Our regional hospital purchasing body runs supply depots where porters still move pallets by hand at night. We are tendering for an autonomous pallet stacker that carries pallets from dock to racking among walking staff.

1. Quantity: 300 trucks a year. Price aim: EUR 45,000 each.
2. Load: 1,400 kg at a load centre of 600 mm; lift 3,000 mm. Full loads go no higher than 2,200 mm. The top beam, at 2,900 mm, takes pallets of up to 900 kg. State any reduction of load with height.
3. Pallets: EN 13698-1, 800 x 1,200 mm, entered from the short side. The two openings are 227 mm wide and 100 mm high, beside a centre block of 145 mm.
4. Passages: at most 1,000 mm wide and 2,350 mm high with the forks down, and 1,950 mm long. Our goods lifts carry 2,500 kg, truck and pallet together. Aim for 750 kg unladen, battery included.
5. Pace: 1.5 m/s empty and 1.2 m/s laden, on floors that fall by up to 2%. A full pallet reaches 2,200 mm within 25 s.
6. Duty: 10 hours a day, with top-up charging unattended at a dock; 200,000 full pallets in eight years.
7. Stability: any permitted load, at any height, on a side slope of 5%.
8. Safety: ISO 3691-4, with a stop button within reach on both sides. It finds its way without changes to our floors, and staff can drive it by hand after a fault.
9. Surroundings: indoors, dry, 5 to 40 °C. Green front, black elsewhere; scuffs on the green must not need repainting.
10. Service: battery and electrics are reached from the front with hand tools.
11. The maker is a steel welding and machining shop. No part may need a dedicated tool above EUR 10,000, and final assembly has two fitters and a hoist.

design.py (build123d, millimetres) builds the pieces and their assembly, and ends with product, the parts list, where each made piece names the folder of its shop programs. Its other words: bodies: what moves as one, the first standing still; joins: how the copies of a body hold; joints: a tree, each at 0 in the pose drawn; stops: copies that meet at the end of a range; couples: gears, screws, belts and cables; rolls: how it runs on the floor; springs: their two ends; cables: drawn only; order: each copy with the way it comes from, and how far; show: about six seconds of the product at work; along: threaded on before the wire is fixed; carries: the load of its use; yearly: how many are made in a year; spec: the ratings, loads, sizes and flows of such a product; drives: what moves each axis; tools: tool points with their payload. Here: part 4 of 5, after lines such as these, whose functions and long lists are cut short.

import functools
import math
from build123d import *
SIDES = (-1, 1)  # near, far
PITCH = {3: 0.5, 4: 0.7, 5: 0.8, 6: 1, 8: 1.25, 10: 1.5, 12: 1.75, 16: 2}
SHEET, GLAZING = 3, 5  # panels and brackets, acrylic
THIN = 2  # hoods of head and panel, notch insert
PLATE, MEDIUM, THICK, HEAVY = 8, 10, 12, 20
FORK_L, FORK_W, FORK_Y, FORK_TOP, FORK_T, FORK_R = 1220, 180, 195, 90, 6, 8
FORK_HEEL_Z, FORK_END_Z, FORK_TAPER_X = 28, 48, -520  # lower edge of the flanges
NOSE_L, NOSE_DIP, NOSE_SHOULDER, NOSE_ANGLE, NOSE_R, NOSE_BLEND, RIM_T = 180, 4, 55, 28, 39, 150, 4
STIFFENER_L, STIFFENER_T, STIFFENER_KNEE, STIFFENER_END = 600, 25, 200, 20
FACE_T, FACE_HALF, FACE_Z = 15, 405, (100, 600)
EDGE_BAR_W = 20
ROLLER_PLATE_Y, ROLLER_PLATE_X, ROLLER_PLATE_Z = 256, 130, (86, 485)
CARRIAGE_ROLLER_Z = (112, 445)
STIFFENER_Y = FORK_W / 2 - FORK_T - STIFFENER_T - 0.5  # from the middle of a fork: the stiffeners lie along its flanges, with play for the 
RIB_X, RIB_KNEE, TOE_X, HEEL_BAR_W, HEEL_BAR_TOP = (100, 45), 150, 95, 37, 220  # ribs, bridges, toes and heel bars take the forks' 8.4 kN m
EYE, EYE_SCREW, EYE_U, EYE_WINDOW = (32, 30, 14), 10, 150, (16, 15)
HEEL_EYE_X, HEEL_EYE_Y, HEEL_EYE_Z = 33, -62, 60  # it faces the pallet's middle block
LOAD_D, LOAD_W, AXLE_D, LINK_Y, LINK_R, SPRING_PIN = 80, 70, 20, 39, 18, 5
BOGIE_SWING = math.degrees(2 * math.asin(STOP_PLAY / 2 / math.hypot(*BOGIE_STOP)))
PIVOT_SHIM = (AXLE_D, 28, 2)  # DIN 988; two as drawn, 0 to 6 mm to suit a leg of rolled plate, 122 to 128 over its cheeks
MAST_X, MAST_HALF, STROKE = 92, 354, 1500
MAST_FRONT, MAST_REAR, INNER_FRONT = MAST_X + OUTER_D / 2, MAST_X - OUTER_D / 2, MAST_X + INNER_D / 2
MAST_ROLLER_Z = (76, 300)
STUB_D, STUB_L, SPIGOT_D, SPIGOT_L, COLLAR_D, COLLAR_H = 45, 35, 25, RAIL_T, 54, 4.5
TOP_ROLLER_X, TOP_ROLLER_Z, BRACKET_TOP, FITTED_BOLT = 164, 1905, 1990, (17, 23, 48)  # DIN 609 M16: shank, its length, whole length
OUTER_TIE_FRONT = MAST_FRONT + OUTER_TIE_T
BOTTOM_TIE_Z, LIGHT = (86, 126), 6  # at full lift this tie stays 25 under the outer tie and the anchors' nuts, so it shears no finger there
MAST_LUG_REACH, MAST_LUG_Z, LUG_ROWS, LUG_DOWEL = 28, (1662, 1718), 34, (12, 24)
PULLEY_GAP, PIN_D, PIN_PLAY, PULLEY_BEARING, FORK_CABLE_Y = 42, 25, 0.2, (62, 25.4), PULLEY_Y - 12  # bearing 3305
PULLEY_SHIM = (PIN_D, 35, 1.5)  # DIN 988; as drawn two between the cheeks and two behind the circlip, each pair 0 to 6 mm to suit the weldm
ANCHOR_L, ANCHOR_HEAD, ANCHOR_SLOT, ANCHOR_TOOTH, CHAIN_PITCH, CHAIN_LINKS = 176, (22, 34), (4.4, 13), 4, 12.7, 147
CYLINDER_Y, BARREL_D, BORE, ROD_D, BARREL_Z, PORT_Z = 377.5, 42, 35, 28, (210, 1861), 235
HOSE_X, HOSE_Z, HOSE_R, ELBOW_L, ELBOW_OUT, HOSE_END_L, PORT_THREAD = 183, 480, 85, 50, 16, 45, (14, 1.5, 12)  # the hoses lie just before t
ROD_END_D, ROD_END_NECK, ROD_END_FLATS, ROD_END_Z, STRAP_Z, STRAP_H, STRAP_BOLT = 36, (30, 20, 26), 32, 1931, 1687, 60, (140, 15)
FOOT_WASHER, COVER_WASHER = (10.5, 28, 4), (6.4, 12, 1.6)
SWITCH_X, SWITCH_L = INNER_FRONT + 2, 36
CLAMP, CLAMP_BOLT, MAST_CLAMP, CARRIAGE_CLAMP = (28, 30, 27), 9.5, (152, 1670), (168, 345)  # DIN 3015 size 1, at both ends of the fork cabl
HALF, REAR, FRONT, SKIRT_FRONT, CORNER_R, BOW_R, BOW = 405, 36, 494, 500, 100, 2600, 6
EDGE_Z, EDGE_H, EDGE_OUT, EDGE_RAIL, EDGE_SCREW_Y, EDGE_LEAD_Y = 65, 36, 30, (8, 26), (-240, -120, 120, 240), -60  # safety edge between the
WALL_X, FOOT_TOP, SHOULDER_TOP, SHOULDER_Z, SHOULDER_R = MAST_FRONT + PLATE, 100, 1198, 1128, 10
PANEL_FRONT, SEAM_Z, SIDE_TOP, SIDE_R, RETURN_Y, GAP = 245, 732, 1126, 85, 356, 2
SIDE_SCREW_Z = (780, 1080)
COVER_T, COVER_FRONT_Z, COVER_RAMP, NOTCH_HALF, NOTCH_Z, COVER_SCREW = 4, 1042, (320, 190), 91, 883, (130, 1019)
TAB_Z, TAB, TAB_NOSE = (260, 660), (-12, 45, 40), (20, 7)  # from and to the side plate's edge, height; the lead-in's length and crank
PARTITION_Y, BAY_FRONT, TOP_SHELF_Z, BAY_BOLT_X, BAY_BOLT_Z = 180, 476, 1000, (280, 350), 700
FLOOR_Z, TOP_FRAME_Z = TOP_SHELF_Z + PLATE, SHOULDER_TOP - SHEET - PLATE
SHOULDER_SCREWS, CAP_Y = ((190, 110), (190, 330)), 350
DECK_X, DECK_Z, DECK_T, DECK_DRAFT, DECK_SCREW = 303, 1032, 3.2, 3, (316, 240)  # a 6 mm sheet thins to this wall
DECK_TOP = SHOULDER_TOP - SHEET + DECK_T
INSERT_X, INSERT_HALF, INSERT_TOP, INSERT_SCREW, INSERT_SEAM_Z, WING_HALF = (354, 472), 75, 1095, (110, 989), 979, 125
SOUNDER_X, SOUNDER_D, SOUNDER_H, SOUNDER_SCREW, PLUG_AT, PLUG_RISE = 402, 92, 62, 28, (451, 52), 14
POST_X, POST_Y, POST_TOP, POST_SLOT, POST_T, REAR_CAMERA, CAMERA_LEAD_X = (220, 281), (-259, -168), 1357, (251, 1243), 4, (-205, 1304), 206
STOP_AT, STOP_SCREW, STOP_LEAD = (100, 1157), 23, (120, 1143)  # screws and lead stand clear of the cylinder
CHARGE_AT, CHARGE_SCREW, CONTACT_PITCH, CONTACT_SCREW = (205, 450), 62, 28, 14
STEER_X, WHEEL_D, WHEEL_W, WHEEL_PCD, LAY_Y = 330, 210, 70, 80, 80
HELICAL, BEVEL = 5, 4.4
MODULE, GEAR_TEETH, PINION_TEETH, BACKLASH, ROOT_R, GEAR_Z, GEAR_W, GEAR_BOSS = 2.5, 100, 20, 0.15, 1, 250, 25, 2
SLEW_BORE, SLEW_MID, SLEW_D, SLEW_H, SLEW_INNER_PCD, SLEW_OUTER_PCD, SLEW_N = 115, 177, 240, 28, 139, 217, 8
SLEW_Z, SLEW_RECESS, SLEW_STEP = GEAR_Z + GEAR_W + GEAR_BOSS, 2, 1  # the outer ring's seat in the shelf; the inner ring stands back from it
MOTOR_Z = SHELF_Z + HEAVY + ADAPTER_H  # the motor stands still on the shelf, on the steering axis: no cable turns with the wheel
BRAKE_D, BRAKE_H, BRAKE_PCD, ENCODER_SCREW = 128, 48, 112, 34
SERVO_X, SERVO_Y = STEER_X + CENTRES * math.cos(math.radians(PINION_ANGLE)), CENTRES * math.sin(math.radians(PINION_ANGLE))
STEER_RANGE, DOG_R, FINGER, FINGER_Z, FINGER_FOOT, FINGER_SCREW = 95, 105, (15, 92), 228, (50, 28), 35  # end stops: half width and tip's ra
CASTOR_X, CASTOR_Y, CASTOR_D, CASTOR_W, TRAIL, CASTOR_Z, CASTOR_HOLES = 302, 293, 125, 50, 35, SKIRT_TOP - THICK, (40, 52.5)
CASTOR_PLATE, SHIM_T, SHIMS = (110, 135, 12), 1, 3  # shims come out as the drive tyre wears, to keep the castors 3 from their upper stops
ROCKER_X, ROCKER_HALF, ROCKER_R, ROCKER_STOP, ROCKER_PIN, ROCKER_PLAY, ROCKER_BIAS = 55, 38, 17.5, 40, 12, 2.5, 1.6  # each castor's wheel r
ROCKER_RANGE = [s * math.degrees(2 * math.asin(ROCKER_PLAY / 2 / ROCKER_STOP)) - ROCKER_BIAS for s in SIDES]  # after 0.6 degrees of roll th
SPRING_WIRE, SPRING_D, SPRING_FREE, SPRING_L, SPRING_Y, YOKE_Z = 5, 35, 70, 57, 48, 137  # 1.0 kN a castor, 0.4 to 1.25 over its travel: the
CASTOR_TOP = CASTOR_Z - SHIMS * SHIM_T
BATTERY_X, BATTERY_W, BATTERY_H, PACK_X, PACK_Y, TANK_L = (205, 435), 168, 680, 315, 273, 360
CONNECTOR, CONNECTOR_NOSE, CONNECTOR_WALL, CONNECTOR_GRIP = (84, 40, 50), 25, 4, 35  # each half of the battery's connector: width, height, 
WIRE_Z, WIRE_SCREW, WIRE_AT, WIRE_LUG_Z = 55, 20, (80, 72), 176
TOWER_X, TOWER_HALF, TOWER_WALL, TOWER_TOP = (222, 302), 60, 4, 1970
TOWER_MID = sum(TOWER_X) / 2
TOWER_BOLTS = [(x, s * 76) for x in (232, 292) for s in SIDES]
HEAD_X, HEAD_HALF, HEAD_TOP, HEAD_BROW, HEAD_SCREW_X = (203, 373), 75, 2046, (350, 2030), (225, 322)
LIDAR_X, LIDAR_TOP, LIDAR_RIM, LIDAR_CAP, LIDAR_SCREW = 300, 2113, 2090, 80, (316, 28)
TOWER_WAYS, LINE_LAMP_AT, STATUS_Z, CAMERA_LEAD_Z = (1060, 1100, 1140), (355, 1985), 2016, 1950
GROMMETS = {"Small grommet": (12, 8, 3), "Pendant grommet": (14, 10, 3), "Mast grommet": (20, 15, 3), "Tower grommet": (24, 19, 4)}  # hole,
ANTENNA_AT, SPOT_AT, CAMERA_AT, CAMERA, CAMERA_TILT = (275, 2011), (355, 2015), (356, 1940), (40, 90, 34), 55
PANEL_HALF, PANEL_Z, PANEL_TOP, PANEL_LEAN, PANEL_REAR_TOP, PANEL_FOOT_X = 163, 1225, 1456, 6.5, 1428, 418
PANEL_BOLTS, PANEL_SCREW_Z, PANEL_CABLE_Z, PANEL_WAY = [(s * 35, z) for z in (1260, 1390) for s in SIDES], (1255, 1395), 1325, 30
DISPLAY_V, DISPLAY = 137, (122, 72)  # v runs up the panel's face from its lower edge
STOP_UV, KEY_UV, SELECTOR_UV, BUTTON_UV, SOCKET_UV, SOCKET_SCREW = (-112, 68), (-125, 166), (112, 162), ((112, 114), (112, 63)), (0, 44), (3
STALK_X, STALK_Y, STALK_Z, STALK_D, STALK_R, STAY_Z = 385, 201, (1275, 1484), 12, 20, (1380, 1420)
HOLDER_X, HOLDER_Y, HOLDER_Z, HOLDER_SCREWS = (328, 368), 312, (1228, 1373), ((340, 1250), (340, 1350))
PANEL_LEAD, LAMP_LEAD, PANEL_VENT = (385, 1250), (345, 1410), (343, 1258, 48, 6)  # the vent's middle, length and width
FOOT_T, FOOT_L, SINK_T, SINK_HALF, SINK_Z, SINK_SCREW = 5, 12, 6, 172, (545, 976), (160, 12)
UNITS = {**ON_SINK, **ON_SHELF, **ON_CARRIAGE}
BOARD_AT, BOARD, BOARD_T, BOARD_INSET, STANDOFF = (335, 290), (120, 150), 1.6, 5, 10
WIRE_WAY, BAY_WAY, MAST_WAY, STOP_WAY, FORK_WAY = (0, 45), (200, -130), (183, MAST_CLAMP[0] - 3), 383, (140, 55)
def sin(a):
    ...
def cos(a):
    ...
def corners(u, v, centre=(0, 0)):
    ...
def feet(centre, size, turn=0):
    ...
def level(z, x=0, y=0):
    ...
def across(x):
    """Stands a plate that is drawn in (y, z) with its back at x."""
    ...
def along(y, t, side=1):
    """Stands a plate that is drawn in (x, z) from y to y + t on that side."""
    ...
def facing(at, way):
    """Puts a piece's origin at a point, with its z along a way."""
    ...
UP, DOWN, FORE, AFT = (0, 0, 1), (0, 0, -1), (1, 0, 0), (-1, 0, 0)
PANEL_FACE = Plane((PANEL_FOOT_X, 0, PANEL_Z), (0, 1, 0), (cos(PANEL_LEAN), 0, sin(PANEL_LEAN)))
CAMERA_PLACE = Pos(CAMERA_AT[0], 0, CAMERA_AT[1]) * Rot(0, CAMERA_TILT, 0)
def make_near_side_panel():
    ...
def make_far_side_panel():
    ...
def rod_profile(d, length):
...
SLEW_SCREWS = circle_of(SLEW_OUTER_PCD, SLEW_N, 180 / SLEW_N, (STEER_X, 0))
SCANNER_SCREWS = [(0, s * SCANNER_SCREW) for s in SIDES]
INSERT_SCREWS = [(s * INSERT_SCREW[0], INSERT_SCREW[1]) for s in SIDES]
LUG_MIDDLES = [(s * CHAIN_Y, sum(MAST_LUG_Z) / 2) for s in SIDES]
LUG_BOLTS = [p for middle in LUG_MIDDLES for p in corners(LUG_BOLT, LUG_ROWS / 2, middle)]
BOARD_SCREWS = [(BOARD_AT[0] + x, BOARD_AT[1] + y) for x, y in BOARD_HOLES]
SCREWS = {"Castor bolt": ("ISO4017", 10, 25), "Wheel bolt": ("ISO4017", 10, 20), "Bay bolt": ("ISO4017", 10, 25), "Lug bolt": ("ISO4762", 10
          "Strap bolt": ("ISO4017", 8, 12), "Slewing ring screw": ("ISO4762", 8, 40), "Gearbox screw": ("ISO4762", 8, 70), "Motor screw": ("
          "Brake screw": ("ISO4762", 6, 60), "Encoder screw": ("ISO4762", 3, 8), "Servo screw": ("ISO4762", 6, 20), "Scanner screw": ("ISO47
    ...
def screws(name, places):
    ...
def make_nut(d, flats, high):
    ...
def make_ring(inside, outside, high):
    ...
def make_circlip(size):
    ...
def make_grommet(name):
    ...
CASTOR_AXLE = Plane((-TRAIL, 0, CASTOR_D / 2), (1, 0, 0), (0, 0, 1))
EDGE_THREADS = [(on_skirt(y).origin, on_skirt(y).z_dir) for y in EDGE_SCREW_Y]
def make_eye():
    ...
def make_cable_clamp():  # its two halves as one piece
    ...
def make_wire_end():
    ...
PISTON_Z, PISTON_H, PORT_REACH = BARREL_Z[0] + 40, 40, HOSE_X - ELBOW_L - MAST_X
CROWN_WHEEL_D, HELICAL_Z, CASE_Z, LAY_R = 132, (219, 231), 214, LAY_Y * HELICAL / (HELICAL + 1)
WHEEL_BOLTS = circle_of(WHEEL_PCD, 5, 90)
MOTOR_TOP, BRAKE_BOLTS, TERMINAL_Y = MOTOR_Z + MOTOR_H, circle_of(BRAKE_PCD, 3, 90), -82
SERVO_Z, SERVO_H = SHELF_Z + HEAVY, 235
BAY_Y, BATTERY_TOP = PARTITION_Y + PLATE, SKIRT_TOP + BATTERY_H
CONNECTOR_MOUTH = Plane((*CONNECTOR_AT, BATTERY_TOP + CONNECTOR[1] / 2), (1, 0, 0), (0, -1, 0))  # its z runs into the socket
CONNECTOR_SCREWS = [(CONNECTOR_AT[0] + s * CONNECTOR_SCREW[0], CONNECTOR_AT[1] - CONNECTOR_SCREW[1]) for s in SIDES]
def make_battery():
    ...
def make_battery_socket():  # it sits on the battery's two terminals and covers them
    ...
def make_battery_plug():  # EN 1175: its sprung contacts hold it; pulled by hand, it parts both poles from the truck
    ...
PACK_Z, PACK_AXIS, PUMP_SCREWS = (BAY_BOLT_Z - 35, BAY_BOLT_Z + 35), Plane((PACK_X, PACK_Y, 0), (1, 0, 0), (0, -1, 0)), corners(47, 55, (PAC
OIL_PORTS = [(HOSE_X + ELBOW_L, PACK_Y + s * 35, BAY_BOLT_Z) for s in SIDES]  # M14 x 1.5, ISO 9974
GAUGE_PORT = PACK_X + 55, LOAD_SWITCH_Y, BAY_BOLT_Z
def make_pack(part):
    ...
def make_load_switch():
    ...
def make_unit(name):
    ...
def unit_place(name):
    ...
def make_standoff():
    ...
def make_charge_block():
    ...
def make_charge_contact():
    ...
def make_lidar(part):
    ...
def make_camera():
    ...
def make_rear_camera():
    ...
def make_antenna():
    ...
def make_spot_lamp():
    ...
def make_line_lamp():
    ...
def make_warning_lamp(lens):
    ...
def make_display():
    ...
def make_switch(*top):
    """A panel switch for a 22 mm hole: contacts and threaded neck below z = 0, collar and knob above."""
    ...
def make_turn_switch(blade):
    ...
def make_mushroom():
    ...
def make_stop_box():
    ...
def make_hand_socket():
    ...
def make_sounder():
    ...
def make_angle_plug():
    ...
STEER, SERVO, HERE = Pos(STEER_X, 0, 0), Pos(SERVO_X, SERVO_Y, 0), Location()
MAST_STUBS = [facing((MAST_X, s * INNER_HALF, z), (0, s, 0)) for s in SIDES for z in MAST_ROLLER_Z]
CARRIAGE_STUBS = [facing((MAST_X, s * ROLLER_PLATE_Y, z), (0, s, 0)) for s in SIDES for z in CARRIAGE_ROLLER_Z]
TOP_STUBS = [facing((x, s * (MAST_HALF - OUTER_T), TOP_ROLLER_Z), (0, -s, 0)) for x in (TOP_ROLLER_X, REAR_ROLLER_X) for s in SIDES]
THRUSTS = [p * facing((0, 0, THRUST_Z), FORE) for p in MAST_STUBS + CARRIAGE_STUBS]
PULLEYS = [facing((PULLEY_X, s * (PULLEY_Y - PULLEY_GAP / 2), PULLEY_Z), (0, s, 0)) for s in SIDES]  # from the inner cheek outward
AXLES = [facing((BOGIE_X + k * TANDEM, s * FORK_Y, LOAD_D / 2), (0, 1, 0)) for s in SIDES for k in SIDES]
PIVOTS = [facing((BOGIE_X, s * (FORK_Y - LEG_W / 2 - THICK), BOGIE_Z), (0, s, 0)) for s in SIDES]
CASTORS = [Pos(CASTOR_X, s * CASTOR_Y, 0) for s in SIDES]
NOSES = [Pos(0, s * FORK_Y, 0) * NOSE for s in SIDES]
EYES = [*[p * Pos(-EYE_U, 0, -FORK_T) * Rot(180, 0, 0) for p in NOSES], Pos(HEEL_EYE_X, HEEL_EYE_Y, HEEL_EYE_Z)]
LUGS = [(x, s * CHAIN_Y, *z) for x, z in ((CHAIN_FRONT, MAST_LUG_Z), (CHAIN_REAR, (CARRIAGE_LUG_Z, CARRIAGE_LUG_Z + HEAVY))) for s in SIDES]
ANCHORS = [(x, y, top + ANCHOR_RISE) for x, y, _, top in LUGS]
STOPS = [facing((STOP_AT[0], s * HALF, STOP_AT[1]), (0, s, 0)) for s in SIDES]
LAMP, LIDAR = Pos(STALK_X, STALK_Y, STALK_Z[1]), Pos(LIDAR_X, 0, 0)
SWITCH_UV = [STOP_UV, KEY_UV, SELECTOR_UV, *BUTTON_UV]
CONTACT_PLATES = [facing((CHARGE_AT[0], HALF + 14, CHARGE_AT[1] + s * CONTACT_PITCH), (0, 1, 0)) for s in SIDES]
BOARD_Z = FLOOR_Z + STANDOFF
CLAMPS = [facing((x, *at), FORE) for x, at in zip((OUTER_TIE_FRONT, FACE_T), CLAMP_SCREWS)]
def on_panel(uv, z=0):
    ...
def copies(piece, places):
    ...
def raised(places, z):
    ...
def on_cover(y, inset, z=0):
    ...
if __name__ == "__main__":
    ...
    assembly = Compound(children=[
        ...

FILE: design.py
        *copies(make_pulley_spacer(), [p * level(z) for p in PULLEYS for z in (PULLEY_SHIM[2] + 0.05, PULLEY_GAP - PULLEY_SHIM[2] - SPACER_L - 0.05)]),  # Pulley spacer
        *copies(make_ring(*PULLEY_SHIM), [p * level(z) for p in PULLEYS for z in (0, PULLEY_GAP - PULLEY_SHIM[2], PULLEY_GAP + MEDIUM, PULLEY_GAP + MEDIUM + PULLEY_SHIM[2])]),  # Pulley shim
        *copies(make_pulley_pin(), raised(PULLEYS, -MEDIUM)),  # Pulley pin
        *copies(make_circlip(PIN_D), raised(PULLEYS, PULLEY_GRIP - MEDIUM + 0.25)),  # Pulley circlip
        *copies(make_mast_lug(), [Pos(p[:3]) for p in LUGS[:2]]),  # Mast lug
        *copies(make_round(rod_profile(*LUG_DOWEL)), [facing((MAST_FRONT + LUG_DOWEL[1] / 2, *p), AFT) for p in LUG_MIDDLES]),  # Lug dowel
        *screws("Lug bolt", [facing((OUTER_TIE_FRONT, *p), FORE) for p in LUG_BOLTS]),  # Lug bolt
        *copies(make_carriage_lug(), [Pos(p[:3]) * Rot(0, 0, 180) for p in LUGS[2:]]),  # Carriage lug
        *copies(make_chain_anchor(), [Pos(p) for p in ANCHORS]),  # Chain anchor
        *copies(make_nut(12, 18, 10.8), [Pos(x, y, top) for x, y, _, top in LUGS]),  # Upper anchor nut
        *copies(make_nut(12, 18, 10.8), [Pos(x, y, z - 10.8) for x, y, z, _ in LUGS]),  # Lower anchor nut
        across(0) * make_face_plate(),  # Face plate
        *copies(make_edge_bar(), [Pos(FACE_T + THICK / 2, s * (FACE_HALF - EDGE_BAR_W / 2), FACE_Z[0] + 3) for s in SIDES]),  # Edge bar
        *copies(make_roller_plate(), [along(ROLLER_PLATE_Y - HEAVY, HEAVY, s) for s in SIDES]),  # Roller plate
        *copies(make_carriage_rib(), [along(BRIDGE_Y[0] - HEAVY, HEAVY, s) for s in SIDES]),  # Carriage rib
        *copies(make_heel_bridge(), [level(FORK_TOP - FORK_T, (FACE_T + TOE_X) / 2, s * sum(BRIDGE_Y) / 2) for s in SIDES]),  # Heel bridge
        *copies(make_carriage_toe(), [along(ROLLER_PLATE_Y - PLATE, PLATE, s) for s in SIDES]),  # Carriage toe
        *copies(make_heel_bar(), [Pos(1.5 * FACE_T, s * (ROLLER_PLATE_Y + HEEL_BAR_W / 2), FORK_HEEL_Z) for s in SIDES]),  # Heel bar
        level(WIRE_LUG_Z) * make_wire_lug(),  # Wire lug
        level(HEEL_EYE_Z - PLATE) * make_eye_bracket(),  # Eye bracket
        Pos(*WIRE_AT) * make_wire_end(),  # Wire end
        *copies(make_cable_clamp(), CLAMPS),  # Cable clamp
        *screws("Clamp screw", raised(CLAMPS, CLAMP[2])),  # Clamp screw
        *copies(make_fork(), [Pos(0, s * FORK_Y, 0) for s in SIDES]),  # Fork
        *copies(make_fork_stiffener(), [Pos(0, s * FORK_Y, 0) * along(STIFFENER_Y, STIFFENER_T, k) for s in SIDES for k in SIDES]),  # Fork stiffener
        *copies(make_nose_plate(), NOSES),  # Nose plate
        *copies(make_nose_rim(), NOSES),  # Nose rim
        *copies(make_eye(), EYES),  # Fork sensor
        *screws("Sensor screw", [p * Pos(0, s * EYE_SCREW, EYE[2]) for p in EYES for s in SIDES]),  # Sensor screw
        HERE * make_battery(),  # Battery
        CONNECTOR_MOUTH.location * make_battery_socket(),  # Battery socket
        CONNECTOR_MOUTH.location * make_battery_plug(),  # Battery plug
        *screws("Connector screw", [level(BATTERY_TOP + CONNECTOR[1], *p) for p in CONNECTOR_SCREWS]),  # Connector screw
        HERE * make_pack("manifold"),  # Pack manifold
        HERE * make_pack("tank"),  # Pack tank
        level(PACK_Z[0] - 15, PACK_X, PACK_Y) * make_ring(108, 110, 12),  # Tank clamp
        HERE * make_pack("motor"),  # Pack motor
        *screws("Pump screw", [level(PACK_Z[1] + MEDIUM, *p) for p in PUMP_SCREWS]),  # Pump screw
        HERE * make_pack("valve"),  # Pack lowering valve
        facing(GAUGE_PORT, FORE) * make_load_switch(),  # Load switch
        *screws("Bay bolt", [facing((x, s * PARTITION_Y, BAY_BOLT_Z), (0, -s, 0)) for s in SIDES for x in BAY_BOLT_X]),  # Bay bolt
        across(WALL_X) * make_electronics_plate(),  # Electronics plate
        *screws("Plate screw", [facing((WALL_X + SINK_T, *p), FORE) for p in SINK_SCREWS]),  # Plate screw
        unit_place("Traction drive") * make_unit("Traction drive"),  # Traction drive
        unit_place("Pump controller") * make_unit("Pump controller"),  # Pump controller
        unit_place("Steering drive") * make_unit("Steering drive"),  # Steering drive
        unit_place("Main contactor") * make_unit("Main contactor"),  # Main contactor
        unit_place("Main fuse") * make_unit("Main fuse"),  # Main fuse
        unit_place("Safety controller") * make_unit("Safety controller"),  # Safety controller
        unit_place("Navigation controller") * make_unit("Navigation controller"),  # Navigation controller
        unit_place("Ethernet switch") * make_unit("Ethernet switch"),  # Ethernet switch
        unit_place("Converter") * make_unit("Converter"),  # Converter
        unit_place("Fork junction box") * make_unit("Fork junction box"),  # Fork junction box
        *screws("Unit screw", [unit_place(name) * Pos(*p, FOOT_T) for name, (_, size) in UNITS.items() for p in feet((0, 0), size)]),  # Unit screw
        *copies(make_standoff(), [level(FLOOR_Z, *p) for p in BOARD_SCREWS]),  # Standoff
        level(BOARD_Z, *BOARD_AT) * make_control_board(),  # Control board
        *screws("Board screw", [level(BOARD_Z + BOARD_T, *p) for p in BOARD_SCREWS]),  # Board screw
        facing((CHARGE_AT[0], HALF, CHARGE_AT[1]), (0, 1, 0)) * make_charge_block(),  # Charging block
        *copies(make_charge_contact(), CONTACT_PLATES),  # Charging contact
        *screws("Contact plate screw", [p * Pos(s * CONTACT_SCREW, 0, 3) for p in CONTACT_PLATES for s in SIDES]),  # Contact plate screw
        *screws("Contact screw", [facing((CHARGE_AT[0], HALF + 6, CHARGE_AT[1] + s * CHARGE_SCREW), (0, 1, 0)) for s in SIDES]),  # Contact screw
        *copies(make_nut(5, 8, 6.2), [facing((CHARGE_AT[0], HALF - SHEET, CHARGE_AT[1] + s * CHARGE_SCREW), (0, -1, 0)) for s in SIDES]),  # Contact nut
        level(FLOOR_Z) * make_tower_foot(),  # Tower foot
        level(FLOOR_Z + MEDIUM, TOWER_MID) * make_tower_tube(),  # Tower tube
        level(TOWER_TOP) * make_head_plate(),  # Head plate
        HERE * make_camera_bracket(),  # Camera bracket
        *screws("Tower bolt", [level(FLOOR_Z + MEDIUM, *p) for p in TOWER_BOLTS]),  # Tower bolt
        LIDAR * make_lidar("base"),  # Lidar base
        LIDAR * make_lidar("window"),  # Lidar window
        LIDAR * make_lidar("cap"),  # Lidar cap
        *screws("Lidar screw", [facing((LIDAR_SCREW[0], s * LIDAR_SCREW[1], TOWER_TOP), DOWN) for s in SIDES]),  # Lidar screw
        HERE * make_head_hood(),  # Head hood
        along(HEAD_HALF, SHEET, -1) * make_near_head_side(),  # Near head side
        along(HEAD_HALF, SHEET, 1) * make_far_head_side(),  # Far head side

        *screws("Hood screw", [facing((x, s * (HEAD_HALF + SHEET), TOWER_TOP + PLATE / 2), (0, s, 0)) for s in SIDES for x in HEAD_SCREW_X]),  # Hood screw
        *copies(make_antenna(), [facing((ANTENNA_AT[0], s * (HEAD_HALF + SHEET), ANTENNA_AT[1]), (0, s, 0)) for s in SIDES]),  # Antenna
        Pos(SPOT_AT[0], HEAD_HALF + SHEET, SPOT_AT[1]) * make_spot_lamp(),  # Spot lamp
        *copies(make_line_lamp(), [facing((LINE_LAMP_AT[0], s * (HEAD_HALF + SHEET), LINE_LAMP_AT[1]), (0, s, 0)) for s in SIDES]),  # Line lamp
        *copies(make_nut(6, 10, 5.2), [facing((x, s * HEAD_HALF, z), (0, -s, 0)) for s in SIDES for x, z in HEAD_STUDS[s > 0]]),  # Stud nut
        facing((HEAD_X[1], 0, STATUS_Z), FORE) * make_flat(2 * HEAD_HALF - 20, 12, 3),  # Status light
        CAMERA_PLACE * make_camera(),  # Depth camera
        *screws("Camera screw", [facing((CAMERA_AT[0], s * (CAMERA[1] / 2 + SHEET + 0.1), CAMERA_AT[1]), (0, s, 0)) for s in SIDES]),  # Camera screw
        across(TOWER_X[1]) * make_panel_back(),  # Panel back
        *screws("Panel bolt", [facing((TOWER_X[1] + MEDIUM, *p), FORE) for p in PANEL_BOLTS]),  # Panel bolt
        HERE * make_panel_hood(),  # Panel hood
        along(PANEL_HALF, SHEET, -1) * make_near_panel_side(),  # Near panel side
        along(PANEL_HALF, SHEET, 1) * make_far_panel_side(),  # Far panel side
        *screws("Hood screw", [facing((TOWER_X[1] + MEDIUM / 2 + 1, s * (PANEL_HALF + SHEET), z), (0, s, 0)) for s in SIDES for z in PANEL_SCREW_Z]),  # Hood screw
        on_panel((0, DISPLAY_V)) * make_display(),  # Display
        on_panel(STOP_UV) * make_switch((29.5, 0), (29.5, 8)),  # Panel stop body
        on_panel(STOP_UV, 8) * make_mushroom(),  # Panel stop head
        on_panel(KEY_UV) * Rot(0, 0, 60) * make_turn_switch((2.5, 24)),  # Key switch
        on_panel(SELECTOR_UV) * make_turn_switch((7, 14)),  # Mode selector
        *copies(make_switch((29.5, 0), (29.5, 7), (24, 8), (23, 10)), [on_panel(p) for p in BUTTON_UV]),  # Push button
        *copies(make_ring(22, 29, 6), [on_panel(p, -THIN - 6) for p in SWITCH_UV]),  # Switch nut
        on_panel(SOCKET_UV) * make_hand_socket(),  # Hand control socket
        *screws("Socket screw", [on_panel(p) for p in corners(*SOCKET_SCREW, SOCKET_UV)]),  # Socket screw
        Pos(STALK_X, PANEL_HALF + SHEET, STALK_Z[0]) * make_lamp_stalk(),  # Lamp stalk
        across(STALK_X - LIGHT / 2) * Pos(STALK_Y - STALK_REACH / 2 - STALK_D / 4, sum(STAY_Z) / 2) * make_stalk_stay(),  # Stalk stay
        LAMP * level(-LAMP_BOSS - 6) * make_nut(STALK_D, 18, 6),  # Lamp nut
        LAMP * make_warning_lamp(False),  # Warning lamp
        LAMP * make_warning_lamp(True),  # Warning lamp lens
        HERE * make_card_holder(),  # Card holder
        *screws("Holder screw", [facing((x, PANEL_HALF + SHEET + GLAZING, z), (0, 1, 0)) for x, z in HOLDER_SCREWS]),  # Holder screw
        HERE * make_near_side_panel(),  # Near side panel
        HERE * make_far_side_panel(),  # Far side panel
        *screws("Side screw", [facing((WALL_X - PLATE / 2, s * HALF, z), (0, s, 0)) for s in SIDES for z in SIDE_SCREW_Z]),  # Side screw
        HERE * make_near_shoulder(),  # Near shoulder
        HERE * make_far_shoulder(),  # Far shoulder
        *copies(make_shoulder_cap(), [Rot(0, 0, 180) * across(0.5 - DECK_X), across(DECK_X - 0.5 - SHEET)]),  # Shoulder cap
        *screws("Shoulder screw", [level(SHOULDER_TOP, x, s * y) for s in SIDES for x, y in SHOULDER_SCREWS]),  # Shoulder screw
        *copies(make_stop_box(), STOPS),  # Side stop box
        *copies(make_mushroom(), raised(STOPS, 18)),  # Side stop head
        *screws("Stop screw", [p * facing((k * STOP_SCREW, 0, -SHEET), DOWN) for p in STOPS for k in SIDES]),  # Stop screw
        HERE * make_camera_post(),  # Camera post
        Pos(POST_X[0], *REAR_CAMERA) * make_rear_camera(),  # Pallet camera
        *screws("Post screw", [facing((POST_X[0] + POST_T, *REAR_CAMERA), FORE)]),  # Post screw
        across(WALL_X) * make_mast_screen(),  # Mast screen
        *screws("Screen screw", [facing((WALL_X + GLAZING, *p), FORE) for p in SCREEN_SCREWS]),  # Screen screw
        HERE * make_insert(),  # Notch insert
        *copies(make_insert_cheek(), [along(INSERT_HALF - THIN, THIN, s) for s in SIDES]),  # Insert cheek
        *screws("Insert screw", [facing((INSERT_X[1], *p), FORE) for p in INSERT_SCREWS]),  # Insert screw
        level(INSERT_TOP, SOUNDER_X) * make_sounder(),  # Sounder
        *screws("Sounder screw", [facing((SOUNDER_X, s * SOUNDER_SCREW, INSERT_TOP - THIN), DOWN) for s in SIDES]),  # Sounder screw
        level(INSERT_TOP, *PLUG_AT) * make_angle_plug(),  # Angle plug
        level(INSERT_TOP - THIN - 4, *PLUG_AT) * make_nut(16, 19, 4),  # Plug nut
        facing((LAMP_LEAD[0], PANEL_HALF + SHEET, LAMP_LEAD[1]), (0, 1, 0)) * make_grommet("Small grommet"),  # Small grommet
        facing((PANEL_LEAD[0], PANEL_HALF + SHEET, PANEL_LEAD[1]), (0, 1, 0)) * make_grommet("Pendant grommet"),  # Pendant grommet
        *copies(make_grommet("Mast grommet"), [level(SHOULDER_TOP, *MAST_WAY), level(SHOULDER_TOP, CAMERA_LEAD_X, REAR_CAMERA[0])]),  # Mast grommet
        *copies(make_grommet("Tower grommet"), [*[facing((TOWER_MID, s * TOWER_HALF, z), (0, s, 0)) for s in SIDES for z in TOWER_WAYS], facing((TOWER_X[1], 0, CAMERA_LEAD_Z), FORE)]),  # Tower grommet
        HERE * make_deck(),  # Deck
        *screws("Deck screw", [level(DECK_TOP, DECK_SCREW[0], s * DECK_SCREW[1]) for s in SIDES]),  # Deck screw
        HERE * make_green_cover(),  # Green cover
        *copies(make_cover_tab(), [Pos(PANEL_FRONT, s * (HALF - COVER_T), z) * Rot(90 + 90 * s, 0, 0) for s in SIDES for z in TAB_Z]),  # Cover tab
        *copies(make_ring(*COVER_WASHER), [on_cover(s * COVER_SCREW[0], 0, COVER_SCREW[1]) for s in SIDES]),  # Cover washer
        *screws("Cover screw", [on_cover(s * COVER_SCREW[0], -COVER_WASHER[2], COVER_SCREW[1]) for s in SIDES]),  # Cover screw
    ])


# ---- The product

def n(name, *numbers):
    """Names of copies: n("Pin") is Pin-1, n("Pin", 4) the first four, n("Pin", 3, 4) the third to the fourth."""
    first, last = (1, 1) if not numbers else (1, *numbers) if len(numbers) == 1 else numbers
    return [f"{name}-{k}" for k in range(first, last + 1)]


def one(*names):
    return [f"{name}-1" for name in names]


def at_side(k, *names):
    return [f"{name}-{k}" for name in names]


def made(material, finish, *names):
    return {name: {"folder": name.lower().replace(" ", "_"), "material": material, "finish": finish} for name in names}


def bought(what, finish, grams, material="steel", threads=()):
    return {"bought": what, "finish": finish, "grams": grams, "material": material, **({"threads": list(threads)} if threads else {})}


def thread(d, at, way, depth, male=False, pitch=None):
    return {"male": male, "d": d, "pitch": pitch or PITCH[d], "from": list(at), "to": list(Vector(at) + Vector(way) * depth)}


def port_thread(at, way, male=False, depth=None):
    d, pitch, deep = PORT_THREAD
    return thread(d, at, way, depth or deep + 2 * (not male), male, pitch)


BLACK, ZINC, S355, S235, DC01 = "#2b2b2c paint", "zinc steel", "structural steel S355", "mild steel S235", "steel DC01"
WELDED = ("Foot bar", "Bulkhead", "Outer rail", "Outer tie", "Roller bracket", "Cylinder foot", "Strap pad", "Leg", "Leg cheek", "Partition", "Drive shelf", "Castor shelf", "Top shelf", "Top frame", "Cover lug",
          "Inner rail", "Running strip", "Inner tie", "Bottom tie", "Beam web", "Crown plate", "Pulley cheek", "Roller stub", "Carriage lug", "Face plate", "Edge bar", "Roller plate", "Sensor shelf", "Fork",
          "Fork stiffener", "Nose plate", "Nose rim", "Leg knee", "Carriage rib", "Carriage toe", "Heel bar", "Heel bridge", "Eye bracket", "Wire lug")
GEARBOX = "helical and spiral-bevel wheel gearbox 22:1, 400 N m, on taper roller bearings 30206"
MOTOR, SERVO_NAME = "AC traction motor 24 V 1.5 kW, 3000 rpm, 4.8 N m, 12.5 N m peak", "servo gear motor 24 V 400 W with planetary reducer 50:1 and two-channel safety absolute encoder, PL d, 55 N m"
SLEWING, BRAKE = "four-point slewing ring bearing 115 x 240 x 28, sealed", "spring-applied brake 14 N m, 24 V 30 W, bore 19, 128 x 48"
CYLINDER = "single-acting hydraulic cylinder 35/28 x 1500, tube 42, 250 bar, with burst valve"
PACK = "hydraulic power pack 24 V 2.5 kW, 2.5 cc, relief 195 bar, proportional lowering valve in series with a holding valve, 6 l tank"
CASTOR = f"sprung swivel castor, top plate 110 x 135, M10 at 80 x 105, 125 x 50 polyurethane, 500 kg, travel 11, two springs {SPRING_WIRE} x {SPRING_D} x {SPRING_FREE} of 39 N/mm"
LOAD_ROLLER, DRIVE_WHEEL = "load roller 80 x 70, polyurethane, on two ball bearings 6204, 700 kg", "drive wheel 210 x 70, polyurethane on steel, 1000 kg"
MAST_ROLLER, CARRIAGE_ROLLER, PULLEY_RACE = "mast roller bearing 45 x 106 x 34, 30 kN", "mast roller bearing 45 x 88 x 34, 26 kN", "double-row ball bearing 3305 2RS C3, 25 x 62 x 25.4"
THRUST = "side-thrust roller 24 x 16 on needles, in a holder of 32 for a mast roller's stub, 7 kN"
SCANNER = "safety laser scanner 80 x 80 x 86, 24 V 6 W, IEC 61496 type 3, PL d, two OSSD outputs, switched fields to 3 m, 275 degrees"
SAFETY_EDGE = "pressure-sensitive safety edge 30 x 36 on an aluminium rail, ISO 13856-2, PL d, four-wire, 12 mm of overtravel"
NAV_LIDAR, WARNING = "360 degree navigation lidar 24 V 10 W, 30 m", "LED warning lamp 24 V 6 W"
PANEL_STOP, SIDE_STOP, CONTACTS = "emergency stop button 22 mm, twist release, 2 NC", "emergency stop button in a round surface box, twist release, 2 NC", "charging contact block, two poles, 100 A"
POWER_CONNECTOR = "two-pole power connector 250 A, EN 1175, keyed for 24 V: flange socket, and plug with handle for 25 mm2"
NECK = [thread(22, (0, 0, 0), DOWN, 14, True, 1.5)]

PIECES = {
    **made(S355, BLACK, *WELDED, "Mast lug", "Bogie link", "Steering stop"),
    **made(S235, BLACK, "Skirt", "Near guard", "Far guard", "Tower foot", "Tower tube", "Head plate", "Lamp stalk", "Stalk stay", "Cylinder strap", "Camera post"),
    **made(DC01, ZINC, "Castor shim"),
    **made(DC01, BLACK, "Near side plate", "Far side plate", "Near side panel", "Far side panel", "Near shoulder", "Far shoulder", "Shoulder cap", "Notch insert", "Insert cheek", "Head hood", "Near head side",
           "Far head side", "Camera bracket", "Panel hood", "Near panel side", "Far panel side"),
    **made("steel C45", ZINC, "Roller axle", "Bogie pivot", "Pulley pin", "Pulley spacer", "Rod end", "Top roller stub", "Eccentric bush"),
    **made("steel C45", "blackened steel", "Chain pulley", "Steering gear"),
    **made("alloy steel 42CrMo4", "blackened steel", "Steering pinion", "Chain anchor"),
    **made("aluminium 6061-T6", "aluminium", "Motor adapter", "Panel back", "Electronics plate"),
    **made("ABS", "#2f7d3b plastic", "Green cover", "Cover tab"),
    **made("ABS", "#262626 plastic", "Deck"),
    **made("acrylic", "clear", "Mast screen", "Card holder"),
    **made("FR4", "green", "Control board"),
    **{name: {"bought": f"{kind} M{d}x{length}"} for name, (kind, d, length) in SCREWS.items()},
    "Upper anchor nut": {"bought": "ISO4032 M12"}, "Lower anchor nut": {"bought": "ISO4032 M12"}, "Lamp nut": {"bought": "ISO4035 M12", "finish": "blackened steel"}, "Pinion set screw": {"bought": "ISO4026 M6x8"},
    "Limit switch nut": {"bought": "ISO4035 M12x1"}, "Contact nut": {"bought": "ISO7040 M5"}, "Stud nut": {"bought": "ISO4032 M6"},
    "Lug dowel": {"bought": "ISO2338 {}x{}".format(*LUG_DOWEL)},
    **{name: bought("shim ring DIN 988 {} x {} x {}".format(*size), "steel", 5) for name, size in (("Pivot shim", PIVOT_SHIM), ("Pulley shim", PULLEY_SHIM))},
    "Safety edge rail": bought(SAFETY_EDGE, "black paint", 170, "aluminium", [thread(5, at, way, EDGE_RAIL[0]) for at, way in EDGE_THREADS]), "Safety edge": bought(SAFETY_EDGE, "black rubber", 210, "rubber EPDM"),
    "Load switch": bought("electronic pressure switch 24 V, 250 bar, M14 x 1.5, set to 125 bar", "stainless", 110, "stainless steel 304", [port_thread((0, 0, 0), DOWN, True)]),
    "Cable clamp": bought("cable clamp DIN 3015 size 1, for 6 mm", "black plastic", 14, "PP"), "Wire end": bought("crimped wire end with M4 stud", ZINC, 4, threads=[thread(4, (0, 0, WIRE_LUG_Z), UP, 6, True)]),
    "Foot washer": bought("heavy washer DIN 6340 M10", ZINC, 16), "Cover washer": {"bought": "ISO7089 M6", "finish": "blackened steel"}, "Bogie stop pin": bought("slotted spring pin ISO 8752 8 x 22", "blackened steel", 5, "spring steel"),
    "Spring pin": bought("slotted spring pin ISO 8752 5 x 30", "blackened steel", 3, "spring steel"),
    **{name: {**bought(f"snap-in rubber grommet for a {hole} mm hole, {hole} x {way}, {t} mm panel", "black rubber", hole / 10, "rubber"), "flexible": True} for name, (hole, way, t) in GROMMETS.items()},
    **{name: bought(f"shaft circlip DIN 471 {size} x {CIRCLIPS[size][1]}", "blackened steel", round(size**2 / 320, 1), "spring steel")
       for name, size in (("Pivot circlip", AXLE_D), ("Pulley circlip", PIN_D), ("Roller circlip", STUB_D))},
    "Load roller": bought(LOAD_ROLLER, "#34322f plastic", 750, "polyurethane on steel"), "Load roller bearings": bought(LOAD_ROLLER, "steel", 330),
    "Castor plate": bought(CASTOR, ZINC, 1600, threads=[thread(10, (x, y, CASTOR_TOP), DOWN, CASTOR_PLATE[2]) for x, y in corners(*CASTOR_HOLES)]),
    "Castor fork": bought(CASTOR, ZINC, 2600), "Castor rocker": bought(CASTOR, ZINC, 1150), "Castor spring": bought(CASTOR, "blackened steel", 115, "spring steel"),
    "Castor wheel": bought(CASTOR, "#34322f plastic", 1790, "polyurethane on cast iron"),
    "Scanner head": bought(SCANNER, "#b9c9c6 paint", 300, "aluminium", [thread(5, (x, y, 0), DOWN, 12) for x, y in SCANNER_SCREWS]), "Scanner housing": bought(SCANNER, "#2a1216 plastic", 300, "PC"),
    "Draw-wire encoder": bought("safety draw-wire encoder 4 m, 24 V, two channels, CANopen Safety, PL d", "black plastic", 600, "aluminium", [thread(6, (MAST_FRONT, s * WIRE_SCREW, WIRE_Z), AFT, 14) for s in SIDES]),
    "Limit switch": bought("inductive safety proximity switch M12 x 1, 24 V, 4 mm, two OSSD outputs, PL d", "black paint", 25, "brass", [thread(12, (0, 0, 0), UP, SWITCH_L, True, 1)]),
    "Slewing ring outer": bought(SLEWING, "ground steel", 3970, "bearing steel", [thread(8, (x - STEER_X, y, SLEW_H), DOWN, SLEW_H) for x, y in SLEW_SCREWS]),
    "Slewing ring inner": bought(SLEWING, "ground steel", 2830, "bearing steel"),
    "Gearbox case": bought(GEARBOX, "dark grey paint", 12500, "cast iron", [thread(8, (x, y, GEAR_Z), DOWN, 17) for x, y in INNER_BOLTS]),
    "Gearbox output": bought(GEARBOX, "steel", 2300, threads=[thread(10, (x, 8, WHEEL_D / 2 + z), (0, 1, 0), 16) for x, z in WHEEL_BOLTS]),
    "Gearbox layshaft": bought(GEARBOX, "steel", 1450), "Gearbox input": bought(GEARBOX, "steel", 700), "Gearbox taper bearing": bought(GEARBOX, "ground steel", 230, "bearing steel"),
    "Drive wheel rim": bought(DRIVE_WHEEL, "dark grey paint", 3300), "Drive wheel tyre": bought(DRIVE_WHEEL, "#a8321e plastic", 980, "polyurethane"),
    "Drive motor stator": bought(MOTOR, "aluminium", 9500, "aluminium", [thread(6, (x, y, MOTOR_TOP), DOWN, 15) for x, y in BRAKE_BOLTS]), "Drive motor rotor": bought(MOTOR, "steel", 4500),
    "Brake body": bought(BRAKE, ZINC, 2340, threads=[thread(3, (s * ENCODER_SCREW, 0, BRAKE_H), DOWN, 8) for s in SIDES]), "Brake disc": bought(BRAKE, "blackened steel", 255),
    "Motor encoder": bought("safety sine-cosine encoder 1024 lines, 24 V, PL d, with a second, incremental output, keyed hollow shaft 8", "black plastic", 150, "aluminium"),
    "Steering servo case": bought(SERVO_NAME, "black paint", 3600, "aluminium"), "Steering servo shaft": bought(SERVO_NAME, "steel", 350),
    "Cylinder barrel": bought(CYLINDER, "#33363c paint", 6400, threads=[thread(10, (0, 0, BARREL_Z[0] - 18), UP, 20), port_thread((PORT_REACH, 0, PORT_Z), AFT)]),
    "Piston rod": bought(CYLINDER, "chrome", 8300, threads=[thread(16, (0, 0, ROD_END_Z), UP, 19, True)]),
    "Port elbow": bought("long banjo elbow M14 x 1.5 to 8L, ISO 8434-1, 315 bar", ZINC, 170, threads=[port_thread((0, 0, 0), DOWN, True), port_thread((0, ELBOW_OUT, ELBOW_L), (0, 1, 0), True, 10)]),
    "Hose end": bought("crimped hose end DN6 with swivel nut 8L, M14 x 1.5", ZINC, 50, threads=[port_thread((0, 0, 0), UP, False, 10)]),
    "Mast roller inner ring": bought(MAST_ROLLER, "steel", 360, "bearing steel"), "Mast roller": bought(MAST_ROLLER, "blackened steel", 1450, "bearing steel"),
    "Guide roller inner ring": bought(CARRIAGE_ROLLER, "steel", 360, "bearing steel"), "Guide roller": bought(CARRIAGE_ROLLER, "blackened steel", 720, "bearing steel"),
    "Thrust roller holder": bought(THRUST, "steel", 95), "Thrust roller": bought(THRUST, "ground steel", 46, "bearing steel"), "Roller shim": bought("shim ring DIN 988 22 x 32 x 1", "steel", 3),
    "Wear pad": bought("self-lubricating bronze thrust washer 12 x 32 x 5", "bronze", 30, "phosphor bronze"),
    "Top roller bolt": bought("fitted bolt DIN 609 M16 x 48, 8.8", "blackened steel", 120, threads=[thread(16, (0, 0, -FITTED_BOLT[1]), DOWN, FITTED_BOLT[2] - FITTED_BOLT[1], True)]),
    "Pulley bearing outer ring": bought(PULLEY_RACE, "steel", 200, "bearing steel"), "Pulley bearing inner ring": bought(PULLEY_RACE, "steel", 150, "bearing steel"),
    "Fork sensor": bought("photoelectric sensor 24 V, background suppression, 0.3 m", "black plastic", 20, "ABS"),
    "Battery": bought("lithium iron phosphate battery 24 V 210 Ah with BMS, protection and thermistor", "dark grey paint", 58000,
                      threads=[*[thread(10, (x, -BAY_Y, BAY_BOLT_Z), (0, -1, 0), 20) for x in BAY_BOLT_X], *[thread(6, (*at, BATTERY_TOP), DOWN, 12) for at in CONNECTOR_SCREWS]]),
    "Battery socket": bought(POWER_CONNECTOR, "black plastic", 220, "PA6"), "Battery plug": bought(POWER_CONNECTOR, "black plastic", 250, "PA6"),
    "Pack manifold": bought(PACK, "aluminium", 4300, "aluminium", [*[thread(10, (x, BAY_Y, BAY_BOLT_Z), (0, 1, 0), 20) for x in BAY_BOLT_X], *[thread(6, (x, y, PACK_Z[1]), DOWN, 14) for x, y in PUMP_SCREWS],
                                                                   thread(20, (PACK_X + 55, PACK_Y, BAY_BOLT_Z), AFT, 25, False, 1.5), *[port_thread(at, FORE) for at in OIL_PORTS], port_thread(GAUGE_PORT, AFT)]),
    "Pack tank": bought(PACK, "white plastic", 5400, "HDPE"), "Pack motor": bought(PACK, "black paint", 12500), "Tank clamp": bought("worm-drive hose clamp 100 to 120", "stainless", 40, "stainless steel 304"),
    "Pack lowering valve": bought(PACK, "black plastic", 500, threads=[thread(20, (PACK_X + 55, PACK_Y, BAY_BOLT_Z), AFT, 22, True, 1.5)]),
    "Traction drive": bought("AC motor controller 24 V 200 A, CAN, with safe torque off and safe brake output", "black plastic", 1300, "aluminium"),
    "Pump controller": bought("DC pump motor controller 24 V 250 A, CAN, with enable input and two current-controlled, monitored valve outputs", "black plastic", 1100, "aluminium"),
    "Steering drive": bought("servo drive 24 V 50 A, CAN, safe torque off", "blue paint", 450, "aluminium"),
    "Main contactor": bought("DC contactor 24 V 250 A, coil 12 W, with mirror contact", "black plastic", 650, "PA6"), "Main fuse": bought("fuse block with ways of 200 A, 30 A and 10 A and a negative bar", "red plastic", 280, "PA6"),
    "Safety controller": bought("safety controller 24 V 7 W, ISO 13849 category 4, PL e, with test pulses, safe speed and position monitors, CAN and 18 coded M12 sockets", "yellow plastic", 850, "PA6"),
    "Fork junction box": bought("sensor junction box, four M12 sockets, 24 V", "yellow plastic", 150, "PA6"),
    "Navigation controller": bought("navigation controller with Wi-Fi, 24 V 25 W", "aluminium", 1200, "aluminium"),
    "Ethernet switch": bought("Ethernet switch, six ports with 24 V feed to each, 5 W", "dark grey paint", 280, "aluminium"), "Converter": bought("isolated DC converter 24 V to 24 V, 150 W, with remote on and off", "aluminium", 400, "aluminium"),
    "Standoff": bought("hexagon standoff M3 x 10, male and female", "brass", 2, "brass", [thread(3, (0, 0, 0), DOWN, 6, True), thread(3, (0, 0, STANDOFF), DOWN, 7)]),
    "Charging block": bought(CONTACTS, "black plastic", 130, "PA6", [thread(4, (x, y, 14), DOWN, 12) for x, y in corners(CONTACT_SCREW, CONTACT_PITCH)]), "Charging contact": bought(CONTACTS, "copper", 46, "copper"),
    "Lidar base": bought(NAV_LIDAR, "dark grey paint", 620, "aluminium", [thread(5, (LIDAR_SCREW[0] - LIDAR_X, s * LIDAR_SCREW[1], TOWER_TOP + PLATE), UP, 12) for s in SIDES]),
    "Lidar window": bought(NAV_LIDAR, "#b04a66 plastic", 120, "PC"), "Lidar cap": bought(NAV_LIDAR, "black plastic", 60, "PC"),
    "Antenna": bought("Wi-Fi puck antenna with M6 stud", "light grey plastic", 12, "ABS", [thread(6, (0, 0, 0), DOWN, STUD_L, True)]),
    "Spot lamp": bought("blue LED spot lamp 24 V 6 W with M6 stud", "#4a4a50 paint", 220, "aluminium", [thread(6, (0, 0, 0), (0, -1, 0), STUD_L, True)]),
    "Line lamp": bought("red LED line lamp 24 V 2 W with M6 stud", "#77777c paint", 40, "aluminium", [thread(6, (0, 0, 0), DOWN, STUD_L, True)]),
    "Status light": bought("self-adhesive LED status bar 24 V 2 W", "#8fb08a plastic", 10, "PC"),
    "Depth camera": bought("3D obstacle camera 24 V 4 W", "aluminium", 190, "aluminium", [thread(5, (0, s * CAMERA[1] / 2, 0), (0, -s, 0), 10) for s in SIDES]),
    "Pallet camera": bought("pallet recognition camera 24 V 3 W", "black plastic", 70, "aluminium", [thread(6, (0, 0, 0), AFT, 11)]),
    "Display": bought("touch display 5 inch, 24 V 4 W, clip-in", "#cfeaf6 plastic", 230, "PC"),
    "Panel stop body": bought(PANEL_STOP, "black plastic", 42, "PA6", NECK), "Panel stop head": bought(PANEL_STOP, "#d0304e plastic", 14, "PA6"),
    "Key switch": bought("key selector switch 22 mm, 2 NO", "nickel", 55, "PA6", NECK), "Mode selector": bought("selector switch 22 mm, two positions, 2 NO and 1 positively opened NC", "black plastic", 40, "PA6", NECK),
    "Push button": bought("lit push button 22 mm, 24 V, 1 NO", "white plastic", 35, "PA6", NECK),
    "Switch nut": bought("panel nut M22 x 1.5", "grey plastic", 4, "PA6", [thread(22, (0, 0, 0), UP, 6, False, 1.5)]),
    "Hand control socket": bought("keyed flange socket, 12 poles", "dark grey paint", 70, "aluminium", [thread(4, (x, y, -THIN), DOWN, 6) for x, y in corners(*SOCKET_SCREW)]),
    "Warning lamp": bought(WARNING, "#2e332e plastic", 260, "aluminium", [thread(STALK_D, (0, 0, -LAMP_BOSS), UP, LAMP_BOSS + 4)]), "Warning lamp lens": bought(WARNING, "#c9a097 plastic", 45, "PC"),
    "Side stop box": bought(SIDE_STOP, "#e0a040 plastic", 60, "PC", [thread(4, (s * STOP_SCREW, 0, 0), UP, 10) for s in SIDES]), "Side stop head": bought(SIDE_STOP, "#d0304e plastic", 14, "PA6"),
    "Sounder": bought("voice alarm sounder 24 V 5 W", "#303032 plastic", 240, "ABS", [thread(4, (0, s * SOUNDER_SCREW, 0), UP, 9) for s in SIDES]),
    "Angle plug": bought("keyed right-angle circular connector M16, 12 poles, in its panel socket", "nickel", 55, "brass", [thread(16, (0, 0, 0), DOWN, 10, True, 1.5)]),
    "Plug nut": bought("lock nut M16 x 1.5", "nickel", 4, "brass", [thread(16, (0, 0, 0), UP, 4, False, 1.5)]),
}
for name in ("Lug bolt", "Side screw", "Shoulder screw", "Deck screw", "Cover screw"):
    PIECES[name]["finish"] = "blackened steel"
PIECES["Chain anchor"]["threads"] = [thread(12, (0, 0, -ANCHOR_L), UP, ANCHOR_THREAD, True)]
PIECES["Lamp stalk"]["threads"] = [thread(STALK_D, (0, STALK_REACH, STALK_RISE), DOWN, STALK_THREAD, True)]

BODIES = {
    "frame": [],
    "inner mast": [*n("Inner rail", 2), *n("Running strip", 2), *one("Inner tie", "Bottom tie", "Beam web", "Crown plate"), *n("Pulley cheek", 4), *n("Roller stub", 4), *n("Mast roller inner ring", 4),
                   *n("Roller circlip", 4), *n("Pulley bearing inner ring", 2), *n("Pulley spacer", 4), *n("Pulley shim", 8), *n("Pulley pin", 2), *n("Pulley circlip", 2), *n("Piston rod", 2), *n("Rod end", 2), *n("Rod bolt", 2),
                   *n("Roller shim", 4), *n("Thrust roller holder", 4)],
    "carriage": [*one("Face plate", "Wire lug"), *n("Edge bar", 2), *n("Roller plate", 2), *n("Fork", 2), *n("Fork stiffener", 4), *n("Nose plate", 2), *n("Nose rim", 2), *n("Roller stub", 5, 8),
                 *n("Guide roller inner ring", 4), *n("Roller circlip", 5, 8), *n("Carriage lug", 2), *n("Chain anchor", 3, 4), *n("Upper anchor nut", 3, 4), *n("Lower anchor nut", 3, 4),
                 *n("Fork sensor", 3), *n("Sensor screw", 6), *n("Roller shim", 5, 8), *n("Thrust roller holder", 5, 8), "Fork junction box-1", *n("Unit screw", 19, 20),
                 *n("Carriage rib", 2), *n("Carriage toe", 2), *n("Heel bar", 2), *n("Heel bridge", 2), *one("Eye bracket", "Wire end"), *at_side(2, "Cable clamp", "Clamp screw")],
    "drive unit": [*one("Slewing ring inner", "Gearbox case", "Steering gear"), *n("Gearbox taper bearing", 2), *n("Gearbox screw", SLEW_N), *n("Steering dog", 2)],
    "drive wheel": [*one("Gearbox output", "Drive wheel rim", "Drive wheel tyre"), *n("Wheel bolt", 5)],
    "layshaft": one("Gearbox layshaft"),
    "motor rotor": one("Gearbox input", "Drive motor rotor", "Brake disc"),  # keyed slip fits: anti-fretting paste in the input, a dry film in the brake's hub
    "pinion": one("Steering servo shaft", "Steering pinion", "Pinion set screw"),
    **{f"pulley {k}": at_side(k, "Chain pulley", "Pulley bearing outer ring") for k in (1, 2)},
    **{f"mast roller {k}": at_side(k, "Mast roller") for k in range(1, 5)},
    **{f"guide roller {k}": at_side(k, "Guide roller") for k in range(1, 9)},
    **{f"thrust roller {k}": at_side(k, "Thrust roller") for k in range(1, 9)},
    **{f"bogie {k}": [*(c for name in ("Bogie link", "Roller axle", "Load roller bearings") for c in n(name, 2 * k - 1, 2 * k)), *n("Spring pin", 4 * k - 3, 4 * k)] for k in (1, 2)},
    **{f"load roller {k}": at_side(k, "Load roller") for k in range(1, 5)},
    **{f"castor {k}": [f"Castor fork-{k}", *n("Castor spring", 2 * k - 1, 2 * k)] for k in (1, 2)},
    **{f"castor rocker {k}": at_side(k, "Castor rocker") for k in (1, 2)},
    **{f"castor wheel {k}": at_side(k, "Castor wheel") for k in (1, 2)},
}


def hinge(name, on, at, axis=(0, 1, 0), moves=None, **more):
    return {"name": name, "type": "hinge", "on": on, "moves": moves or name, "at": list(at), "axis": list(axis), **more}

JOINTS = [
    {"name": "lift", "type": "slide", "on": "frame", "moves": "inner mast", "at": [MAST_X, 0, MAST_ROLLER_Z[1]], "axis": UP, "range": [0, STROKE]},
    {"name": "carriage", "type": "slide", "on": "inner mast", "moves": "carriage", "at": [MAST_X, 0, CARRIAGE_ROLLER_Z[1]], "axis": UP, "range": [0, STROKE]},
    hinge("steering", "frame", (STEER_X, 0, SLEW_Z), UP, "drive unit", range=[-STEER_RANGE, STEER_RANGE]),
    hinge("traction", "drive unit", (STEER_X, 0, WHEEL_D / 2), moves="drive wheel"),
    hinge("layshaft", "drive unit", (STEER_X, LAY_Y, HELICAL_Z[0]), UP),
    hinge("motor rotor", "drive unit", (STEER_X, 0, MOTOR_Z), UP),
    hinge("pinion", "frame", (SERVO_X, SERVO_Y, SERVO_Z), UP),
    *[hinge(f"pulley {k + 1}", "inner mast", p.position) for k, p in enumerate(PULLEYS)],
    *[hinge(f"mast roller {k + 1}", "inner mast", p.position) for k, p in enumerate(MAST_STUBS)],
    *[hinge(f"guide roller {k + 1}", "carriage" if k < 4 else "frame", p.position) for k, p in enumerate(CARRIAGE_STUBS + TOP_STUBS)],
    *[hinge(f"thrust roller {k + 1}", "inner mast" if k < 4 else "carriage", p.position, FORE) for k, p in enumerate(THRUSTS)],
    *[hinge(f"bogie {k + 1}", "frame", p.position, range=[-BOGIE_SWING, BOGIE_SWING], holds_by="load") for k, p in enumerate(PIVOTS)],
    *[hinge(f"load roller {k + 1}", f"bogie {k // 2 + 1}", p.position) for k, p in enumerate(AXLES)],
    *[hinge(f"castor {k + 1}", "frame", p.position + Vector(0, 0, CASTOR_TOP - 24), UP) for k, p in enumerate(CASTORS)],
    *[hinge(f"castor rocker {k + 1}", f"castor {k + 1}", p.position + Vector(ROCKER_X, 0, CASTOR_D / 2), range=ROCKER_RANGE, holds_by="load") for k, p in enumerate(CASTORS)],
    *[hinge(f"castor wheel {k + 1}", f"castor rocker {k + 1}", p.position + CASTOR_AXLE.origin) for k, p in enumerate(CASTORS)],
]

COUPLES = [
    {"follows": "carriage", "drive": "lift", "ratio": 1, "cable": True},  # two leaf chains give the forks twice the rods' travel
    {"follows": "pinion", "drive": "steering", "ratio": -GEAR_TEETH / PINION_TEETH, "between": one("Steering pinion", "Steering gear")},
    {"follows": "layshaft", "drive": "traction", "ratio": BEVEL, "between": one("Gearbox layshaft", "Gearbox output"), "unit": True},
    {"follows": "motor rotor", "drive": "layshaft", "ratio": -HELICAL, "between": one("Gearbox input", "Gearbox layshaft"), "unit": True},
]


def joined(how, first, *others):
    return [[first, other, how] for other in others]


JOINS = [
    *joined("weld", "Bulkhead-1", *one("Foot bar", "Outer tie", "Drive shelf", "Top shelf", "Top frame", "Skirt", "Near side plate", "Far side plate"), *n("Outer rail", 2), *n("Partition", 2), *n("Castor shelf", 2), *n("Cylinder foot", 2)),
    *joined("weld", "Foot bar-1", *n("Outer rail", 2), *n("Leg", 2), *n("Partition", 2), *n("Leg knee", 2), "Sensor shelf-1"),
    *joined("weld", "Skirt-1", *one("Near guard", "Far guard", "Near side plate", "Far side plate"), *n("Castor shelf", 2)),
    *joined("weld", "Top shelf-1", *n("Cover lug", 4)),
    *joined("weld", "Crown plate-1", *n("Inner rail", 2), *n("Pulley cheek", 4), "Beam web-1"),
    *joined("weld", "Inner tie-1", *n("Inner rail", 2), *n("Pulley cheek", 4)),
    *joined("weld", "Face plate-1", *n("Edge bar", 2), *n("Roller plate", 2), *n("Fork", 2), *n("Fork stiffener", 4), *n("Carriage lug", 2), *one("Wire lug", "Eye bracket"),
            *n("Carriage rib", 2), *n("Carriage toe", 2), *n("Heel bar", 2), *n("Heel bridge", 2)),
    *[join for k in (1, 2) for join in (
        *joined("weld", f"Outer rail-{k}", "Outer tie-1", *at_side(k, "Roller bracket", "Cylinder foot", "Strap pad")),
        *joined("weld", f"Leg-{k}", *n("Leg cheek", 2 * k - 1, 2 * k)),
        *joined("weld", f"Partition-{k}", "Drive shelf-1", "Top shelf-1", *at_side(k, "Castor shelf", "Leg knee")),
        *joined("weld", f"Inner rail-{k}", f"Running strip-{k}", "Bottom tie-1", *n("Roller stub", 2 * k - 1, 2 * k)),
        *joined("weld", f"Roller plate-{k}", *n("Roller stub", 2 * k + 3, 2 * k + 4), *at_side(k, "Carriage toe", "Heel bar", "Heel bridge")), *joined("weld", f"Carriage rib-{k}", f"Heel bridge-{k}"),
        *joined("weld", f"Fork-{k}", *n("Fork stiffener", 2 * k - 1, 2 * k), *at_side(k, "Nose plate", "Nose rim")),
        *joined("weld", f"Nose plate-{k}", f"Nose rim-{k}"),
        *joined("press", f"Chain pulley-{k}", f"Pulley bearing outer ring-{k}"), *joined("press", f"Bogie stop pin-{k}", f"Leg cheek-{2 * k}"), *joined("press", f"Lug dowel-{k}", f"Mast lug-{k}"),
        *joined("press", f"Bogie pivot-{k}", f"Leg cheek-{2 * k - 1}"), *joined("press", f"Pulley pin-{k}", f"Pulley cheek-{2 * k - 1}"),
        *joined("snap", f"Pivot circlip-{k}", f"Bogie pivot-{k}"), *joined("snap", f"Pulley circlip-{k}", f"Pulley pin-{k}"))],
    *[[clip, stub, "snap"] for clip, stub in zip(n("Roller circlip", 12), n("Roller stub", 8) + n("Top roller stub", 4))],
    *[[holder, stub, "press"] for holder, stub in zip(n("Thrust roller holder", 8), n("Roller stub", 8))],
    *[[pad, stub, "glue"] for pad, stub in zip(n("Wear pad", 2), n("Top roller stub", 3, 4))],  # with retaining compound, once the shims are chosen
    *joined("snap", "Tower tube-1", *n("Tower grommet", 7)), *joined("snap", "Far panel side-1", "Small grommet-1", "Pendant grommet-1"),
    *joined("snap", "Near shoulder-1", "Mast grommet-2"), *joined("snap", "Far shoulder-1", "Mast grommet-1"),
    *joined("press", "Pack tank-1", "Pack manifold-1"), *joined("clamp", "Tank clamp-1", "Pack tank-1"),  # the tank is pushed over an O-ring
    *[[f"Spring pin-{2 * k + j + 1}", f"Bogie link-{k // 2 * 2 + j + 1}", "press"] for k in range(4) for j in range(2)],
    *joined("weld", "Tower tube-1", *one("Tower foot", "Head plate")), *joined("weld", "Head plate-1", "Camera bracket-1"),
    *joined("weld", "Head hood-1", *one("Near head side", "Far head side")), *joined("weld", "Panel hood-1", *one("Near panel side", "Far panel side")),
    *joined("weld", "Far panel side-1", *one("Lamp stalk", "Stalk stay")), *joined("weld", "Stalk stay-1", "Lamp stalk-1"),
    *joined("weld", "Near shoulder-1", "Camera post-1", "Shoulder cap-1"), *joined("weld", "Far shoulder-1", "Shoulder cap-2"),
    *joined("weld", "Notch insert-1", *n("Insert cheek", 2)),
    *joined("glue", "Warning lamp-1", "Warning lamp lens-1"), *joined("glue", "Lamp stalk-1", "Warning lamp-1", "Lamp nut-1"),  # bonded lens; thread locker on the stalk
    *joined("glue", "Green cover-1", *n("Cover tab", 4)), *joined("glue", "Head hood-1", "Status light-1"), *joined("snap", "Display-1", "Panel hood-1"),
    *joined("snap", "Safety edge-1", "Safety edge rail-1"),
]

OUT = 2400  # a travel that clears the whole truck
NEAR, FAR = (0, -1, 0), (0, 1, 0)


def put(names, way=None, travel=OUT):
    return {"put": names, **({"from": list(way), "travel": travel} if way else {})}


def led(names, *moves):
    return {"put": names, "path": [list(move) for move in moves]}


def group(name, *steps):
    return {"group": name, "steps": list(steps)}


def sideways(name, each=1, first=1, inward=False, travel=OUT):
    """The near copies from the near side, the far ones from the far side."""
    return [put(n(name, first + k * each, first + (k + 1) * each - 1), way, travel) for k, way in enumerate((FAR, NEAR) if inward else (NEAR, FAR))]


def rollers(name, first):
    """Rollers, circlips, shims and thrust rollers onto four stubs."""
    return [put(names, (NEAR, FAR)[k // 2]) for k in range(4) for names in (
        at_side(k + 1, f"{name} inner ring", name), at_side(first + k, "Roller circlip"), at_side(first + k, "Roller shim"), at_side(first + k, "Thrust roller holder", "Thrust roller"))]


FACE_OUT, FACE_IN, NOSE_DOWN, NOSE_OUT = tuple(PANEL_FACE.z_dir), tuple(-PANEL_FACE.z_dir), (sin(NOSE_DIP), 0, -cos(NOSE_DIP)), (-cos(NOSE_DIP), 0, -sin(NOSE_DIP))
ORDER = [
    put(one("Foot bar")), put(one("Bulkhead"), UP), put(n("Outer rail", 2), AFT), put(n("Leg", 2), AFT), put(n("Leg cheek", 4), UP), put(one("Sensor shelf"), AFT), put(one("Outer tie"), FORE),
    put(n("Roller bracket", 2), UP), *sideways("Cylinder foot"), *sideways("Strap pad"), put(n("Partition", 2), FORE), put(n("Leg knee", 2), FORE), put(one("Drive shelf"), FORE), put(n("Castor shelf", 2), FORE),
    put(one("Top shelf"), FORE), put(one("Top frame"), FORE), put(n("Cover lug", 2), UP), put(n("Cover lug", 3, 4), FORE), put(one("Skirt"), FORE), put(one("Near guard"), NEAR), put(one("Far guard"), FAR),
    put(one("Near side plate"), NEAR), put(one("Far side plate"), FAR), put(one("Safety edge rail"), FORE), put(one("Safety edge"), FORE),
    *[led([screw], way * -30, (0, 0, -200)) for screw, (_, way) in zip(n("Edge screw", 4), EDGE_THREADS)],
